Hi, we need a thermocouple probe built into a KF25 vacuum flange, with its own lead back to the controller. People running small vacuum ovens and chambers keep asking for one: they have a spare port, and want to read the temperature inside without making up their own feedthrough. Figure on 2,000 a year, and it should cost us no more than about €55 to make.

It goes on any ISO 2861 KF25 port with the user's own ring and clamp: 40 mm outside, 3 mm rim, 15° back, 26.2 mm recess 2.5 mm deep. The sensing point should sit at least 40 mm past the sealing face, with nothing beyond 60 mm. Users will bend it by hand to a 10 mm radius to reach their part, but a 10 N nudge on the tip while fitting shouldn't move it. It reads up to 500 °C within 10 °C, in air, nitrogen or argon down to 1e-6 mbar, with a helium leak no worse than 1e-8 mbar·l/s. The port gets baked at 120 °C. Controllers take type K on M4 screws, 8 mm between barriers, up to 1.2 m away in a cabinet that reaches 50 °C. Many have earthed inputs, so the signal needs 100 MΩ to the chamber at 500 V.

Behind the port it's tight: nothing rigid more than 40 mm back from the sealing face, and the lead often turns square straight after. People will tug the lead (say 25 N) and lean on whatever sticks out (80 N sideways). We have a normal instrument shop with machining, sheet metal, welding, brazing, moulding and resin work, plus outside platers, spring makers, casters and cable and component suppliers.

**Design reasoning**

**What the port and the user ask for**

The probe has a vacuum side, where every joint can leak or outgas, and an air side, where people pull and lean. I keep the two apart: nothing on the air side may be needed for the seal.

I design for some margin over the brief: 600 °C at the tip, 150 °C at the flange, a 30 N pull on the lead and 100 N sideways at the rearmost rigid point. Inside the chamber the load is 1 bar across the wall, plus whatever the user does to the stem.

**Carrying two wires through the wall**

One way is a ceramic two-pin feedthrough with a separate thermocouple on the vacuum side. That means a brazed ceramic, pins in the thermocouple alloys and two connections inside the vacuum, all paid for out of €55.

The other way is bought mineral-insulated cable: two type K wires in packed magnesia inside a steel sheath. Cap its end, weld it through the flange, and the cable is both sensor and feedthrough. The vacuum then meets only the flange, sheath, cap and two welds, all 304 stainless, which suits air, nitrogen and argon. I take the cable.

A junction welded to the cap would respond faster, but would connect the signal to the chamber. Mine stays in magnesia, 0.8 mm short of the cap. In the cable the wires are 0.5 mm from the sheath.

**Soft enough to bend, stiff enough to fit**

The stem is 4 mm across with a 0.5 mm wall. Its section modulus is π/32 × (4⁴ − 3⁴)/4 = 4.3 mm³. Annealed 304 yields at about 205 MPa, so with 48.5 mm from the weld lip to the tip it takes a set at 205 × 4.3/48.5 = 18 N. A thumb can do that; a 10 N nudge can't.

Strength goes with the cube of the diameter. A 3 mm cable of the same proportions would set at 7.7 N and fail the nudge. A 6 mm one would need about 61 N. At a 10 mm radius the 4 mm sheath stretches by 2/10 = 20%, within reach of annealed 304.

The cap's end stands 50 mm from the sealing face, and the fused junction lies between 45.4 and 46.9 mm.

**Welding a thin tube to a thick flange**

A 0.5 mm wall is hard to weld straight to a 5 mm flange: it tends to burn through before the flange melts. The flange therefore has a lip round the bore, 0.6 mm thick and 1.5 mm high, which melts together with the sheath. It stands on the vacuum side, so the narrow gap round the sheath lies behind the weld and can't bleed gas into the chamber. A step in the bore, from 4.1 down to 3.3 mm, stops the sheath and sets the probe's length.

The flange is turned from 304 bar in two chuckings, with face and bore in the same one. Turning away most of about 165 g of bar looks wasteful, but a separate hub would need another weld, and 2,000 a year doesn't pay for forging tools. The cap is turned too.

**Keeping a side load off the sheath**

If the rear housing gripped the sheath directly, 100 N at 30 mm behind the flange would put 3,000/4.3 = 700 MPa in it. So the flange has a 6.45 mm hub, 10 mm long, and a brass transition sleeve slides over that.

- Hub root: 100 × 29.5 N·mm over 22.0 mm³ is 134 MPa, against a yield of 205.
- Crimp groove, 5.9 mm across: even if it took the whole moment it would see 100 × 25.5/15.5 = 165 MPa.
- Sleeve's 0.5 mm socket wall at the hub's end: 100 × 20/18.0 = 111 MPa, against roughly 300 for half-hard C260 brass.

The sleeve is crimped into the hub's groove. This needs no thread, screw or soldering heat near the finished seal, and C260 is ductile enough for it. It is turned, then nickel plated. Being on the air side, its zinc never meets the vacuum.

**From stiff wires to a flexible lead**

Running the steel-sheathed cable all the way to the controller would avoid a splice, but it takes a set at every bend and would still need sealing and terminals at the far end. I change to flexible cable inside the sleeve.

Copper cores won't do. The splice can sit at 120 °C with the controller at 25 °C, and copper would lose that whole 95 °C from the reading. The lead is type KX, whose cores match the thermocouple, with FEP insulation for 200 °C and a stainless overbraid. The cores are fused to the wires without filler.

The splices lie side by side, each in glass-fibre sleeving 2.0 mm across. Together they measure 4.4 mm in a 5.2 mm chamber, which leaves 0.4 mm for resin on each side.

Magnesia takes up damp and loses its insulation, so the sheath's mouth gets its own epoxy seal on 4 mm of bare solid wire. A second pour fills the sleeve and holds 7 mm of braid: 30 N over π × 2.6 × 7 mm² is 0.5 MPa. The pull passes from braid to resin to sleeve to hub, and bypasses the splices. Both resins are thin heat-curing epoxy for 200 °C.

**Turning the corner behind the port**

A close-wound stainless spring, 6 mm across in 0.6 mm wire, stands about 35 mm out of the sleeve round the lead. Spread evenly along it, a square turn has a radius of 35.3/(π/2) = 22 mm. The spring counts as flexible, so the rigid part ends at the sleeve's mouth, 35 mm behind the sealing face.

**The controller's end**

Bought insulated forks with 4.3 mm slots fit M4 screws. They are 6.4 mm wide and can't pass the 4.8 mm bore of the spring, so they go on last. Heat-shrink sleeving grips 14 mm of braid, whose end is folded back, and then both cores.

**Order of assembly**

1. Cut and strip the cable, fuse the junction, tamp magnesia round it and weld the cap on.
2. Slide the flange on from behind to its step and weld the lip. Leak-test, bake the magnesia dry and pour the end seal.
3. Thread spring and transition sleeve on the lead and splice sleeves on its cores. Fuse the cores to the wires and cover the welds.
4. Slide the transition sleeve over the hub and crimp it. Fill it with epoxy, push the spring home in the wet resin and cure.
5. Shrink the breakout sleeve, crimp the forks, test, coil and tie.

**Check against the brief**

- KF25 interface: met; 40 mm outside, 3 mm rim, 15° back, recess 26.2 by 2.5 mm.
- Sensing point and reach: met; 45.4 mm at the nearest, where at least 40 is asked, and the tip at 50 mm, where 60 is allowed.
- Bend to 10 mm radius: to be tested for insulation afterwards. The last 7 mm must stay straight, since the powder there is only tamped.
- 10 N at the tip: met; it sets at 18 N. A harder knock will bend it, which is the price of bending by hand.
- 500 °C within 10 °C: missed with a bare tip. Class 2 wire takes up 0.75%, or 3.8 °C, and a class 2 KX lead up to 2.5 °C more. The short stem also conducts heat to the flange, and reads low if the tip touches the part poorly. Between cool chamber walls, with the flange at 120 °C, the steel wall alone drains 0.02 W/mm·K × 5.5 mm² × 380/45 = 0.9 W from the tip. At most 3.7 °C is left for that, so the contact must pass 0.25 W/K; a round stem merely touching a part in vacuum passes far less. Before release the probe needs a clamp that screws its tip to the part, tested in vacuum to keep the reading within 10 °C. A plain steel strap won't do: 10 mm wide, 0.8 mm thick and 3 mm from foot to sheath, each leg passes only 0.02 × 8/3 = 0.05 W/K. The clamp must also grip the sheath from the junction back toward the flange, because heat that enters beyond the junction costs 380/45 = 8.4 °C for every millimetre of sheath on its way there. Its metal, its length, the heat it radiates itself and the screw that users' parts can take are still to be worked out. The model below doesn't show it yet, and it adds cost and one more piece inside.
- Vacuum and leak rate: to be tested on every probe, to 1e-9 mbar·l/s.
- 120 °C bake: met; resin and lead are rated for 200 °C.
- 50 °C cabinet: met; the forks bear 75 °C, so they must stay out of the bake.
- 100 MΩ at 500 V: to be tested, cold and with the tip at 500 °C, since hot magnesia insulates far less.
- Rigid length: met, 35 mm of the 40 allowed.
- Square turn of the lead: to be tested.
- 25 N pull: to be tested; 0.5 MPa on the braid at 30 N.
- 80 N sideways: met on the rigid part, whose nominal stresses stay below yield at 100 N. The spring gives way under such a push; whether it recovers is to be tested.
- 1.2 m to the controller: met; the coiled part alone is about 1.3 m.
- Terminals: met; 6.4 mm forks between 8 mm barriers.
- €55: not costed; before release the probe must be priced at 2,000 a year, clamp included. The cable as its own feedthrough, bar-turned parts and bought lead and forks serve it. In return nothing inside can be repaired, and a drifting probe is replaced whole.

design.py (build123d, millimetres) builds the pieces and their assembly, and ends with product, the parts list, where each made piece names the folder of its shop programs. Its other words: bodies: what moves as one, the first standing still; joins: how the copies of a body hold; after: joints that move first; cables: drawn only; order: each copy with the way it comes from, and how far; stands: false if it is held, hung or bolted down; mounted: what a wall, door or bench holds; set: formed after fitting; part_of: the larger machine; in_place: wound, tied or threaded where it sits; yearly: how many are made in a year; spec: the ratings, loads, sizes and flows of such a product; harnesses: wires and cables with their ends, holds and runs, cut to length.

FILE: design.py
"""Mineral-insulated type K thermocouple, ungrounded, welded through a KF25 blank flange."""
from math import cos, radians, sin, tan

from build123d import *


# Along the probe, z is 0 on the sealing face and rises toward the tip.
# Flange: KF25 to ISO 2861
FLANGE_D = 40
RIM_T = 3
FLANGE_T = 5
TAPER = 15  # seat of the clamp
RIM_CHAMFER = 0.3
GROOVE_D = 26.2
GROOVE_DEPTH = 2.5
BOSS_D = 20
EDGE_BREAK = 0.2
FLANGE_BORE = 4.1  # clears the sheath's tolerance
LEAD_IN = 0.15
LIP_T = 0.6  # nearly as thin as the sheath's wall, so that both melt together into the bead
LIP_D = FLANGE_BORE + 2 * LIP_T
LIP_H = 1.5  # drawn as turned, with its toe as wide as the bead
LIP_R = 0.25
TOE_R = 0.7
THROAT_D = 3.3  # the sheath stops on this step, which sets the probe's length
THROAT_L = 1
HUB_D = 6.45  # carries the sleeve, so that a side pull spares the sheath
HUB_L = 10
HUB_ROOT_R = 0.5
CRIMP_Z = -10.5  # groove in the hub, into which the sleeve is crimped
CRIMP_W = 2
CRIMP_DEPTH = 0.3
CRIMP_DIE_R = 2.5
HUB_Z = -FLANGE_T - HUB_L
BACK_R = FLANGE_D / 2 - (FLANGE_T - RIM_T) / tan(radians(TAPER))

# Probe: a length of mineral-insulated cable, which bends to a radius of 8, shut by a cap
PROBE_L = 50
SHEATH_D = 4
SHEATH_BORE = 3
WIRE_D = 0.6
WIRE_Y = 0.7  # each side of the axis
CAP_H = 1.3
DOME_H = 0.7
TIP_R = 0.6
SPIGOT_D = 2.95  # centres the cap in the sheath's mouth, which is drilled to size
SPIGOT_L = 1
SHEATH_Z = HUB_Z + THROAT_L
SHEATH_L = PROBE_L - CAP_H - SHEATH_Z

# Hot end
PACKING_L = 4  # the magnesia is cleared for welding, then packed again
JUNCTION_L = 1.5  # the ends lie side by side and are fused
JUNCTION_Y = 0.29
JUNCTION_GAP = 0.8  # to the cap
CRANK_R = 1.5
CRANK = 20

# Cold end
SEAL_DEPTH = 3  # resin takes the magnesia's place in the sheath's mouth
WIRE_TAIL = 6  # stripped of sheath and magnesia
SPLICE_Y = 1.2  # the tails are spread for the welding tweezers
LAP_L = 3  # the core's strands are wrapped round the tail and fused to it
STRIP_L = 5  # of bare conductor at each weld
SPLICE_L = 6
SPLICE_BORE = 1.5  # slides over core and weld
SPLICE_WALL = 0.25
FREE_CORE = STRIP_L + SPLICE_L  # out of the braid: a splice sleeve waits here, clear of the weld
WELD_Z = SHEATH_Z - WIRE_TAIL + LAP_L
SPLICE_Z = WELD_Z - STRIP_L / 2
BRAID_Z = WELD_Z - FREE_CORE

# Transition sleeve and relief spring
SLEEVE_D = 7.5
SLEEVE_L = 29.5
COLLAR_D = 9
COLLAR_L = 1.2
COLLAR_CHAMFER = 0.3
SOCKET_D = 6.5  # slides over the hub and stops on its end
SOCKET_L = HUB_L - HUB_ROOT_R
CHAMBER_D = 5.2
SEAT_D = 5.9  # grips the spring's first turns
SEAT_L = 5
SPRING_D = 6
SPRING_WIRE = 0.6
SPRING_PITCH = 0.62  # close wound
SPRING_TURNS = 64
SPRING_L = SPRING_TURNS * SPRING_PITCH + SPRING_WIRE
MOUTH_Z = HUB_Z + SOCKET_L - SLEEVE_L
SPRING_Z = MOUTH_Z + SEAT_L - SPRING_L

# Lead: about 1.5 m of bought type KX cable for 200 C, two FEP cores of 0.34 mm2 in a stainless overbraid
LEAD_D = 2.6
CORE_D = 1.16
CORE_MM2 = 0.34
SIGNAL_A = 0.001  # at most, when the instrument tests for a broken loop
COIL_R = 47
COIL_TURNS = 4.5
STRANDS = 5
BUNDLE_D = 7.2
LAY = 3 * 360 / STRANDS  # a strand's twist round the bundle in one turn
TIE_D = 1.2
TIE_TWIST = 3
TIE_TAIL = 5
TIE_SPREAD = 70
BREAKOUT_D = 4
BREAKOUT_END_D = 3
BREAKOUT_L = 30
BREAKOUT_LAP = 14  # over the braid
FOLD_D = 3.2  # the braid's end is folded back, so that it neither frays nor pricks the cores
FOLD_L = 9
TAIL_L = 41  # of each core, from the breakout sleeve to the fork's barrel
GRIP_IN = 1  # a free length starts this far inside a weld, the potting or the breakout sleeve

# Insulated forks for M4 screws
FORK_W = 6.4
FORK_SLOT = 4.3
FORK_T = 0.75
FORK_L = 7.6
NECK_L = 3
BARREL_D = 3.3
BARREL_L = 4.8
BARREL_SEAM = 0.2
INSULATION_D = 5.4
INSULATION_NOSE_D = 4.6
INSULATION_L = 10
INSULATION_R = 0.4
DENT = 0.6
DIE = Pos(INSULATION_L - BARREL_L / 2, 0, INSULATION_NOSE_D - DENT) * Rot(90, 0, 0)  # the crimping die's axis

TILT = 10
COIL_LEAN = 2.5
AXIS_Z = FLANGE_D / 2 * cos(radians(TILT)) + (RIM_T - RIM_CHAMFER) * sin(radians(TILT))
COIL_Z = BUNDLE_D / 2 + TIE_D + COIL_R * sin(radians(COIL_LEAN))
PROBE = Pos(0, 0, AXIS_Z) * Rot(0, 90 - TILT, 0)
FORWARD = PROBE.z_axis.direction
COIL = Pos(-78, 55, COIL_Z) * Rot(-COIL_LEAN, -COIL_LEAN, 0)
TIES = [(14, -50), (180, 75)]  # angle round the coil, roll of the twisted ends
SWAY = [(15, 0.6), (0, -0.6)]  # the lead in the spring: depth from the free end, offset from the axis
BOW_STEPS = 12
COIL_START = TIES[0][0] - 1
COIL_STEP = 6
EXIT_ROLL = -40  # the last turn leaves the bundle on top, toward the inside
EXIT = Rot(0, 0, -11) * Rot(0, -12, 0) * Pos(0.7, 0)  # from there to the breakout sleeve, which butts on the far tie
RED_FORK = Pos(-18.5, 76.5, 15.5) * Rot(0, 0, -50) * Rot(0, -5, 0) * Rot(20, 0, 0)
BLUE_FORK = Pos(-14, 90, 21) * Rot(0, 0, -22) * Rot(0, -22, 0) * Rot(20, 0, 0)

ON_BASE = (Align.CENTER, Align.CENTER, Align.MIN)


def crimp_ring(d):
    """The ring that the crimp takes under the diameter d, about z = 0."""
    with BuildPart() as ring:
        Cylinder(d / 2, CRIMP_W)
        Hole(d / 2 - CRIMP_DEPTH)
    return ring.part


def make_flange():
    bore, throat, lip, hub, rim = FLANGE_BORE / 2, THROAT_D / 2, LIP_D / 2, HUB_D / 2, FLANGE_D / 2
    with BuildPart() as flange:
        with BuildSketch(Plane.XZ) as section:
            Polygon((lip, LIP_H), (bore, LIP_H), (bore, SHEATH_Z), (throat, SHEATH_Z), (throat, HUB_Z), (hub, HUB_Z),
                    (hub, -FLANGE_T), (BACK_R, -FLANGE_T), (rim, -RIM_T), (rim, 0), (lip, 0), align=None)
            chamfer(section.vertices().sort_by_distance((bore, LIP_H))[0], LEAD_IN)
            fillet(section.vertices().sort_by_distance((lip, LIP_H))[0], LIP_R)
            fillet(section.vertices().sort_by_distance((lip, 0))[0], TOE_R)
            chamfer(section.vertices().group_by(Axis.X)[-1], RIM_CHAMFER)
            fillet(section.vertices().sort_by_distance((hub, -FLANGE_T))[0], HUB_ROOT_R)
            chamfer(section.vertices().sort_by_distance((hub, HUB_Z))[0], EDGE_BREAK)
        revolve(axis=Axis.Z)
        with Locations((0, 0, CRIMP_Z)):
            add(crimp_ring(SOCKET_D), mode=Mode.SUBTRACT)
        with BuildSketch():
            Circle(GROOVE_D / 2)
            Circle(BOSS_D / 2, mode=Mode.SUBTRACT)
        extrude(amount=-GROOVE_DEPTH, mode=Mode.SUBTRACT)
        chamfer(flange.edges(Select.LAST).filter_by(GeomType.CIRCLE).group_by(Axis.Z)[-1], EDGE_BREAK)
    return flange.part


def make_sheath():
    """The cable's sheath; its cold end is z = 0 for all that lies in it."""
    with BuildPart() as sheath:
        Cylinder(SHEATH_D / 2, SHEATH_L, align=ON_BASE)
        chamfer(sheath.edges().sort_by(Axis.Z)[0], LEAD_IN)
        Hole(SHEATH_BORE / 2)
    return sheath.part


def make_tip_cap():
    with BuildPart() as cap:
        with BuildSketch(Plane.XZ) as section:
            with BuildLine():
                side = Polyline((0, CAP_H), (0, -SPIGOT_L), (SPIGOT_D / 2, -SPIGOT_L), (SPIGOT_D / 2, 0),
                                (SHEATH_D / 2, 0), (SHEATH_D / 2, CAP_H - DOME_H))
                TangentArc(side @ 0, side @ 1, tangent=(1, 0))
            make_face()
            fillet(section.vertices().sort_by_distance(side @ 1)[0], TIP_R)
            chamfer(section.vertices().sort_by_distance((SPIGOT_D / 2, -SPIGOT_L))[0], LEAD_IN)
        revolve(axis=Axis.Z)
    return cap.part


def make_wire():
    """Either leg of the thermocouple, from the splice to the junction, where it is pinched against the other."""
    junction = SHEATH_L - SPIGOT_L - JUNCTION_GAP - JUNCTION_L
    spread = (SPLICE_Y - WIRE_Y) / tan(radians(CRANK))
    pinch = (WIRE_Y - JUNCTION_Y) / tan(radians(CRANK))
    with BuildPart() as wire:
        with BuildLine(Plane.YZ):
            FilletPolyline((SPLICE_Y, -WIRE_TAIL), (SPLICE_Y, LAP_L - WIRE_TAIL), (WIRE_Y, spread + LAP_L - WIRE_TAIL),
                           (WIRE_Y, junction - pinch), (JUNCTION_Y, junction), (JUNCTION_Y, junction + JUNCTION_L),
                           radius=CRANK_R)
        with BuildSketch(Pos(0, SPLICE_Y, -WIRE_TAIL)):
            Circle(WIRE_D / 2)
        sweep()
    return wire.part


def make_insulator(start=SEAL_DEPTH, end=SHEATH_L - SPIGOT_L - PACKING_L):
    """The cable's magnesia powder, drawn down solid between sheath and wires."""
    with BuildPart() as insulator:
        with BuildSketch(Plane.XY.offset(start)):
            Circle(SHEATH_BORE / 2)
        extrude(amount=end - start)
        with PolarLocations(0, 2):
            add(make_wire(), mode=Mode.SUBTRACT)
    return insulator.part


def make_tip_insulator():
    """Magnesia powder, tamped round the junction up to the cap."""
    return make_insulator(SHEATH_L - SPIGOT_L - PACKING_L, SHEATH_L - SPIGOT_L)


def make_end_seal():
    """Epoxy on the bare wires and the sheath's bore, level with the hub's end: it keeps damp out of the magnesia."""
    with BuildPart() as seal:
        Cylinder(SHEATH_BORE / 2, SEAL_DEPTH, align=ON_BASE)
        with BuildSketch():
            Circle(THROAT_D / 2)
        extrude(amount=-THROAT_L)
        with PolarLocations(WIRE_Y, 2, 90):
            Hole(WIRE_D / 2)
    return seal.part


def make_splice_sleeve():
    """Slid over the weld and all bare conductor, about z = 0; the potting soaks through it."""
    with BuildPart() as sleeve:
        Cylinder(SPLICE_BORE / 2 + SPLICE_WALL, SPLICE_L)
        Hole(SPLICE_BORE / 2)
    return sleeve.part


def make_transition_sleeve(crimped=True):
    with BuildPart() as sleeve:
        Cylinder(SLEEVE_D / 2, SLEEVE_L, align=ON_BASE)
        chamfer(sleeve.edges().sort_by(Axis.Z)[-1], EDGE_BREAK)
        Cylinder(COLLAR_D / 2, COLLAR_L, align=ON_BASE)
        chamfer(sleeve.edges().filter_by(GeomType.CIRCLE).group_by(SortBy.RADIUS)[-1], COLLAR_CHAMFER)
        with Locations((0, 0, SLEEVE_L)):
            CounterBoreHole(CHAMBER_D / 2, SOCKET_D / 2, SOCKET_L)
        Cylinder(SEAT_D / 2, SEAT_L, align=ON_BASE, mode=Mode.SUBTRACT)
        chamfer(sleeve.edges().group_by(Axis.Z)[0].sort_by(SortBy.RADIUS)[0], EDGE_BREAK)
        if crimped:
            with Locations((0, 0, CRIMP_Z - MOUTH_Z)):
                add(crimp_ring(SOCKET_D))
                Torus(SLEEVE_D / 2 - CRIMP_DEPTH + CRIMP_DIE_R, CRIMP_DIE_R, mode=Mode.SUBTRACT)
    return sleeve.part


def make_relief_spring():
    r = (SPRING_D - SPRING_WIRE) / 2
    with BuildPart() as spring:
        with BuildLine():
            turns = [Helix(SPRING_PITCH, SPRING_PITCH, r, center=(0, 0, SPRING_WIRE / 2 + n * SPRING_PITCH))
                     for n in range(SPRING_TURNS)]
        with BuildSketch(Plane(turns[0] @ 0, z_dir=turns[0] % 0)):
            Circle(SPRING_WIRE / 2)
        sweep(is_frenet=True)
    return spring.part


def make_potting():
    """Epoxy from the hub to the sleeve's mouth: it anchors wires, splices, braid and the spring's first turns."""
    with BuildPart() as leg:  # the room of one core, its weld, its splice sleeve and its wire
        with BuildLine(Plane.YZ):
            sleeved = Line((SPLICE_Y, WELD_Z), (SPLICE_Y, SPLICE_Z - SPLICE_L / 2))
            Spline(sleeved @ 1, (WIRE_Y, BRAID_Z), tangents=[sleeved % 1] * 2)
        with BuildSketch(Pos(0, SPLICE_Y, WELD_Z)):
            Circle(CORE_D / 2)
        sweep()
        add(Pos(0, SPLICE_Y, SPLICE_Z) * make_splice_sleeve())
        add(Pos(0, 0, SHEATH_Z) * make_wire())
    with BuildPart() as potting:
        Cylinder(CHAMBER_D / 2, HUB_Z - MOUTH_Z, align=ON_BASE)  # it also creeps behind the turns
        Cylinder(LEAD_D / 2, BRAID_Z - MOUTH_Z, align=ON_BASE, mode=Mode.SUBTRACT)
        with Locations((0, 0, -MOUTH_Z)), PolarLocations(0, 2):
            add(leg.part, mode=Mode.SUBTRACT)
        add(Pos(0, 0, SPRING_Z - MOUTH_Z) * make_relief_spring(), mode=Mode.SUBTRACT)
    return potting.part


def make_breakout_sleeve():
    """Shrunk down on the braid, its fold and the pair of cores; round where the cores make it oval."""
    fold, neck = BREAKOUT_LAP - FOLD_L, 3 * BREAKOUT_L / 4
    with BuildPart() as sleeve:
        with BuildSketch():
            Polygon((0, LEAD_D / 2), (fold, FOLD_D / 2), (BREAKOUT_LAP, FOLD_D / 2), (neck, CORE_D), (BREAKOUT_L, CORE_D),
                    (BREAKOUT_L, BREAKOUT_END_D / 2), (neck, BREAKOUT_END_D / 2), (BREAKOUT_L / 3, BREAKOUT_D / 2),
                    (fold, BREAKOUT_D / 2), (0, BREAKOUT_END_D / 2), align=None)
        revolve(axis=Axis.X)
    return sleeve.part


def dented_barrel(start, length):
    """A length of the barrel's outside, with the dent that the crimping die makes through the insulator."""
    with BuildPart() as barrel:
        with BuildSketch(Plane.YZ.offset(start)):
            Circle(BARREL_D / 2)
        extrude(amount=length)
        with Locations(DIE):
            Cylinder(INSULATION_NOSE_D - BARREL_D / 2, INSULATION_D, mode=Mode.SUBTRACT)
    return barrel.part


def make_fork():
    """The core comes in along x, at the origin."""
    mouth, root, tip = INSULATION_L + FORK_T, INSULATION_L + NECK_L, INSULATION_L + NECK_L + FORK_L
    with BuildPart() as fork:
        with BuildSketch(Plane.XY.offset(-BARREL_D / 2)) as tongue:
            with Locations((root + FORK_L / 2, 0)):
                Rectangle(FORK_L, FORK_W)
            fillet(tongue.vertices().group_by(Axis.X)[0], FORK_W / 3)
            with Locations((root, 0)):
                Rectangle(2 * NECK_L, BARREL_D - FORK_T)
            with Locations((tip, 0)):
                RectangleRounded(2 * (FORK_L - 2 * FORK_T), FORK_SLOT, FORK_SLOT / 3, mode=Mode.SUBTRACT)
        extrude(amount=FORK_T)
        add(dented_barrel(mouth - BARREL_L, BARREL_L))
        with BuildSketch(Plane.YZ.offset(mouth)):
            Circle(CORE_D / 2)  # crimped on the conductor, stripped and folded double to 0.68 mm2
        extrude(amount=-BARREL_L, mode=Mode.SUBTRACT)
        with BuildSketch(Plane.YZ.offset(mouth)):  # beyond the crimp the rolled barrel and its seam stay open
            Circle(BARREL_D / 2 - FORK_T)
            Rectangle(BARREL_SEAM, BARREL_D, align=(Align.CENTER, Align.MIN))
        extrude(amount=-FORK_T, mode=Mode.SUBTRACT)
    return fork.part


def make_fork_insulator():
    step = INSULATION_L - BARREL_L
    with BuildPart() as insulator:
        with BuildSketch() as section:
            Polygon((0, 0), (INSULATION_L, 0), (INSULATION_L, INSULATION_NOSE_D / 2),
                    (step, INSULATION_NOSE_D / 2), (step - 1, INSULATION_D / 2), (0, INSULATION_D / 2), align=None)
            fillet(section.vertices().sort_by(Axis.Y)[2:], INSULATION_R)
        revolve(axis=Axis.X)
        with Locations(DIE):
            Cylinder(INSULATION_NOSE_D / 2, INSULATION_D, mode=Mode.SUBTRACT)
        add(dented_barrel(0, INSULATION_L), mode=Mode.SUBTRACT)
    return insulator.part


def make_twist_tie():
    """Two turns round the bundle, which runs along y; the ends are twisted together about z and spread."""
    r, lay = (BUNDLE_D + TIE_D) / 2, 0.45 * TIE_D
    with BuildPart() as tie:
        with Locations((0, lay), (0, -lay)):
            Torus(r, TIE_D / 2, rotation=(90, 0, 0))
        with BuildSketch(Plane.XY.offset(r), mode=Mode.PRIVATE) as pair:
            with Locations((0, lay), (0, -lay)):
                Circle(0.55 * TIE_D)
        add(Solid.extrude_linear_with_rotation(pair.sketch.face(), (0, 0, r), (0, 0, TIE_TWIST), 180))
        with PolarLocations(lay / 2, 2, 90):
            with Locations((0, 0, r + TIE_TWIST - lay)):
                Cylinder(TIE_D / 2, TIE_TAIL, rotation=(0, TIE_SPREAD, 0), align=ON_BASE)
    return tie.part


def on_coil(angle, roll):
    """A place on the bundle's centre line, clockwise from the front; its z is rolled from upright toward the outside."""
    return COIL * Rot(0, 0, -90 - angle) * Pos(COIL_R, 0, 0) * Rot(0, roll, 0)


def strand(angle):
    """The lead's centre in the coil, this many degrees along its turns."""
    roll = EXIT_ROLL + LAY * (angle / 360 - COIL_TURNS)
    return (on_coil(angle, roll) * Pos(0, 0, (BUNDLE_D - LEAD_D) / 2)).position


def rearward(z):
    """A place on the probe's axis, with x pointing away from the tip."""
    return PROBE * Pos(0, 0, z) * Rot(0, 90, 0) * Rot(180, 0, 0)


def weld_end(wire, y):
    """A core's end on the tail of this wire: fused without filler, so that no third metal is in the loop."""
    return {"on": wire, "by": "weld", "at": (PROBE * Pos(0, y, WELD_Z)).position, "out": -FORWARD}


def fork_end(fork, place, colour):
    """A core's end in this fork, which goes on last: it passes neither the spring nor the sleeves."""
    entry = place * Pos(INSULATION_L + FORK_T - BARREL_L, 0)
    return {"on": fork, "drawn": fork, "by": "fork M4", "at": entry.position, "out": -entry.x_axis.direction,
            "after": fork, "fitted_in_place": True, "keyed": f"{colour} insulator"}


def passing(place):
    """The lead passes here, along x."""
    return {"at": place.position, "along": place.x_axis.direction}


# The lead's way: out of the potting, in a bow through the spring, and five times through both ties
ANCHOR = rearward(MOUTH_Z + GRIP_IN)
TURNS = [strand(angle) for angle in range(COIL_START, round(360 * COIL_TURNS) + COIL_STEP, COIL_STEP)]
BOW = Spline(ANCHOR.position, *[(rearward(SPRING_Z + z) * Pos(0, y)).position for z, y in SWAY], TURNS[0],
             tangents=[-FORWARD, strand(COIL_START + 1) - TURNS[0]])
LEAD = [*BOW.positions([n / BOW_STEPS for n in range(1, BOW_STEPS)]), *TURNS]
BREAKOUT = Pos(TURNS[-1]) * EXIT
BRAID_END = BREAKOUT * Pos(BREAKOUT_LAP, 0)
LEAD_L = round(Polyline(ANCHOR.position, *LEAD, BRAID_END.position).length)

if __name__ == "__main__":
    wire, splice_sleeve, tie = make_wire(), make_splice_sleeve(), make_twist_tie()
    fork, fork_insulator = make_fork(), make_fork_insulator()
    assembly = Compound(children=[
        PROBE * make_flange(),  # Flange-1
        PROBE * Pos(0, 0, SHEATH_Z) * make_sheath(),  # Sheath-1
        PROBE * Pos(0, 0, SHEATH_Z) * make_insulator(),  # Insulator-1
        PROBE * Pos(0, 0, SHEATH_Z) * wire,  # Positive wire-1
        PROBE * Pos(0, 0, SHEATH_Z) * Rot(0, 0, 180) * wire,  # Negative wire-1
        PROBE * Pos(0, 0, SHEATH_Z) * make_tip_insulator(),  # Tip insulator-1
        PROBE * Pos(0, 0, PROBE_L - CAP_H) * make_tip_cap(),  # Tip cap-1
        PROBE * Pos(0, 0, SHEATH_Z) * make_end_seal(),  # End seal-1
        *[PROBE * Pos(0, y, SPLICE_Z) * splice_sleeve for y in (-SPLICE_Y, SPLICE_Y)],  # Splice sleeve
        PROBE * Pos(0, 0, MOUTH_Z) * make_transition_sleeve(),  # Transition sleeve-1
        PROBE * Pos(0, 0, SPRING_Z) * make_relief_spring(),  # Relief spring-1
        PROBE * Pos(0, 0, MOUTH_Z) * make_potting(),  # Potting-1
        BREAKOUT * make_breakout_sleeve(),  # Breakout sleeve-1
        *[place * fork for place in (RED_FORK, BLUE_FORK)],  # Fork terminal
        RED_FORK * fork_insulator,  # Red insulator-1
        BLUE_FORK * fork_insulator,  # Blue insulator-1
        *[on_coil(angle, roll) * tie for angle, roll in TIES],  # Twist tie
    ])

WIRES = ["Positive wire-1", "Negative wire-1"]
VACUUM_SIDE = ["Flange-1", "Sheath-1", "Tip cap-1"]
MI_CABLE = "mineral-insulated thermocouple cable 4.0, type K class 2, MgO in annealed 304, IEC 61515"
KX_CABLE = f"2x{CORE_MM2} type KX thermocouple cable, FEP cores, screened by a bare grey stainless braid"
KPX_CORE = f"{CORE_MM2} mm2 FEP red KPX core"
KNX_CORE = f"{CORE_MM2} mm2 FEP black KNX core"
FORK_UNIT = "insulated crimp fork terminal M4, 0.5-1.5 mm2"
product = {
    "name": "KF25 thermocouple feedthrough probe",
    "yearly": 2000,
    "pieces": {
        "Flange": {"folder": "flange", "material": "stainless steel 304", "finish": "stainless"},
        # One length of cable, cut and stripped at the bench; its wires give 4.10 mV at 100 C
        "Sheath": {"bought": MI_CABLE, "material": "stainless steel 304", "finish": "stainless"},
        "Insulator": {"bought": MI_CABLE, "material": "magnesia powder", "finish": "white", "grams": 1.1},
        "Positive wire": {"bought": MI_CABLE, "material": "nickel alloy NiCr10", "finish": "nickel"},
        "Negative wire": {"bought": MI_CABLE, "material": "nickel alloy NiAl2Mn2Si", "finish": "nickel"},
        "Tip insulator": {"bought": "fused magnesia powder, electrical grade", "material": "magnesia powder",
                          "finish": "white", "grams": 0.07},
        "Tip cap": {"folder": "tip_cap", "material": "stainless steel 304", "finish": "stainless"},
        "Transition sleeve": {"folder": "transition_sleeve", "material": "brass C260", "finish": "nickel", "set": True},
        "Relief spring": {"folder": "relief_spring", "material": "stainless steel 304", "finish": "stainless"},
        # The grade of both is a thin, heat-curing novolac epoxy for 200 C
        "End seal": {"folder": "end_seal", "material": "cast epoxy", "finish": "black plastic"},
        "Potting": {"folder": "potting", "material": "cast epoxy", "finish": "black plastic"},
        "Splice sleeve": {"bought": "braided glass-fibre sleeving, bore 1.5 x 6", "material": "glass-fibre fabric",
                          "finish": "white"},
        "Breakout sleeve": {"bought": "heat-shrink sleeving 4.8/1.6 x 30", "material": "polyolefin", "finish": "#0a5fd0 plastic"},
        "Fork terminal": {"bought": FORK_UNIT, "material": "copper, tinned", "finish": "tin", "grams": 0.5},
        "Red insulator": {"bought": FORK_UNIT, "material": "PVC", "finish": "#c8102e plastic", "grams": 0.1},
        "Blue insulator": {"bought": FORK_UNIT, "material": "PVC", "finish": "#0a32c8 plastic", "grams": 0.1},
        # Soft steel wire in a PVC coat
        "Twist tie": {"bought": "twist tie, PVC-coated wire 1.2 x 70", "material": "PVC", "finish": "white plastic"},
    },
    "bodies": {"probe": ["Flange-1"]},
    "joins": [
        ["Flange-1", "Sheath-1", "weld"],  # pulsed TIG, all round on the vacuum side; the magnesia backs the wall
        ["Tip cap-1", "Sheath-1", "weld"],  # TIG, all round
        ["Positive wire-1", "Negative wire-1", "weld"],  # the measuring junction: micro-TIG through the open tip
        ["Transition sleeve-1", "Flange-1", "crimp"],  # a ring, into the hub's groove
        ["Relief spring-1", "Transition sleeve-1", "press"],
        *[["End seal-1", copy, "glue"] for copy in ("Sheath-1", "Flange-1", *WIRES)],
        *[["Potting-1", copy, "glue"]
          for copy in ("Transition sleeve-1", "Relief spring-1", "Splice sleeve-1", "Splice sleeve-2", *WIRES)],
        # The potting also bonds to the end seal and the hub's end
        # Forks, breakout sleeve and ties are crimped, shrunk and twisted on the lead itself
    ],
    "harnesses": [{
        # One cut of cable, whose own cores run from the welds to the forks; the braid is on neither net
        "name": "Lead", "after": "End seal-1",
        "ends": {
            "weld_p": weld_end("Positive wire-1", SPLICE_Y),
            "weld_n": weld_end("Negative wire-1", -SPLICE_Y),
            "braid_start": {"by": "strip", "pitch": 2 * WIRE_Y, "row": [0, -1, 0], **passing(rearward(BRAID_Z))},
            "braid_end": {"by": "strip", **passing(BRAID_END)},
            "fork_p": fork_end("Fork terminal-1", RED_FORK, "red"),
            "fork_n": fork_end("Fork terminal-2", BLUE_FORK, "blue"),
        },
        "holds": {
            "potting": {"by": "Potting-1", "after": "Potting-1", **passing(ANCHOR)},
            "breakout": {"by": "Breakout sleeve-1", "after": "Breakout sleeve-1",
                         **passing(BREAKOUT * Pos(BREAKOUT_L - GRIP_IN, 0))},
        },
        "runs": [
            *[[weld, FREE_CORE - GRIP_IN, "braid_start"] for weld in ("weld_p", "weld_n")],
            ["braid_start", BRAID_Z - MOUTH_Z - GRIP_IN, "potting"],
            # Coiled by hand for packing; each twist tie closes round five turns at once, and comes off for use
            {"via": ["potting", LEAD_L, *LEAD, "braid_end"], "dressed": True},
            ["braid_end", BREAKOUT_L - BREAKOUT_LAP - GRIP_IN, "breakout"],
            *[["breakout", GRIP_IN + TAIL_L, fork] for fork in ("fork_p", "fork_n")],
        ],
        "cables": [{"kind": KX_CABLE, "d": LEAD_D, "from": "braid_start", "to": "braid_end",
                    "cores": [["K+", "1", "1", "red", SIGNAL_A], ["K-", "2", "2", "black", SIGNAL_A]]}],
        "wires": [["K+", "weld_p.1", "braid_start.1", KPX_CORE, SIGNAL_A],
                  ["K-", "weld_n.1", "braid_start.2", KNX_CORE, SIGNAL_A],
                  ["K+", "braid_end.1", "fork_p.1", KPX_CORE, SIGNAL_A],
                  ["K-", "braid_end.2", "fork_n.1", KNX_CORE, SIGNAL_A]],
    }],
    "order": [
        {"put": ["Sheath-1", "Insulator-1", *WIRES]},
        {"put": ["Tip insulator-1"], "in_place": "poured"},
        {"put": ["Tip cap-1"], "from": FORWARD, "travel": 10},
        {"put": ["Flange-1"], "from": -FORWARD, "travel": 25},
        # The welds are leak-tested and the magnesia is baked dry; it is sealed while still warm
        {"put": ["End seal-1"], "in_place": "poured"},
        # Spring and transition sleeve wait on the braid, the splice sleeves on the cores, while these are welded on
        {"put": ["Splice sleeve-1", "Splice sleeve-2"], "from": -FORWARD, "travel": FREE_CORE / 2},
        {"put": ["Transition sleeve-1"], "from": -FORWARD, "travel": 25},
        # A needle beside the lead fills the sleeve from the bottom up; the spring is pushed home before the cure
        {"put": ["Potting-1"], "in_place": "poured"},
        {"put": ["Relief spring-1"], "from": -FORWARD, "travel": 10},
        {"put": ["Breakout sleeve-1"], "from": BREAKOUT.x_axis.direction, "travel": 30},
        {"put": ["Fork terminal-1", "Red insulator-1"], "from": RED_FORK.x_axis.direction, "travel": 15},
        {"put": ["Fork terminal-2", "Blue insulator-1"], "from": BLUE_FORK.x_axis.direction, "travel": 15},
        {"put": ["Twist tie-1", "Twist tie-2"], "in_place": "tied"},
    ],
    "stands": False,
    "mounted": ["Flange-1"],  # by the port's own clamp and centering ring
    "part_of": "vacuum chamber",  # an accessory for any KF25 port
    "spec": {
        "mates": [["Flange-1", "KF25 flange", PROBE.position, FORWARD]],
        "vacuum": VACUUM_SIDE, "wetted": VACUUM_SIDE,
        "mbar": 1e-7,
        "bake_c": 150,  # flange and sleeve; the forks and ties bear 75 C
        "range_c": [0, 600],  # at the tip
        "meets": ["air", "N2", "Ar"], "bar": 1,
        "loads": [{"on": "Potting-1", "newtons": 30, "way": -FORWARD},  # a pull on the lead
                  {"on": "Transition sleeve-1", "newtons": 100, "way": [0, 1, 0],
                   "at": rearward(MOUTH_Z).position}],  # a hand pushing the collar sideways
    },
}
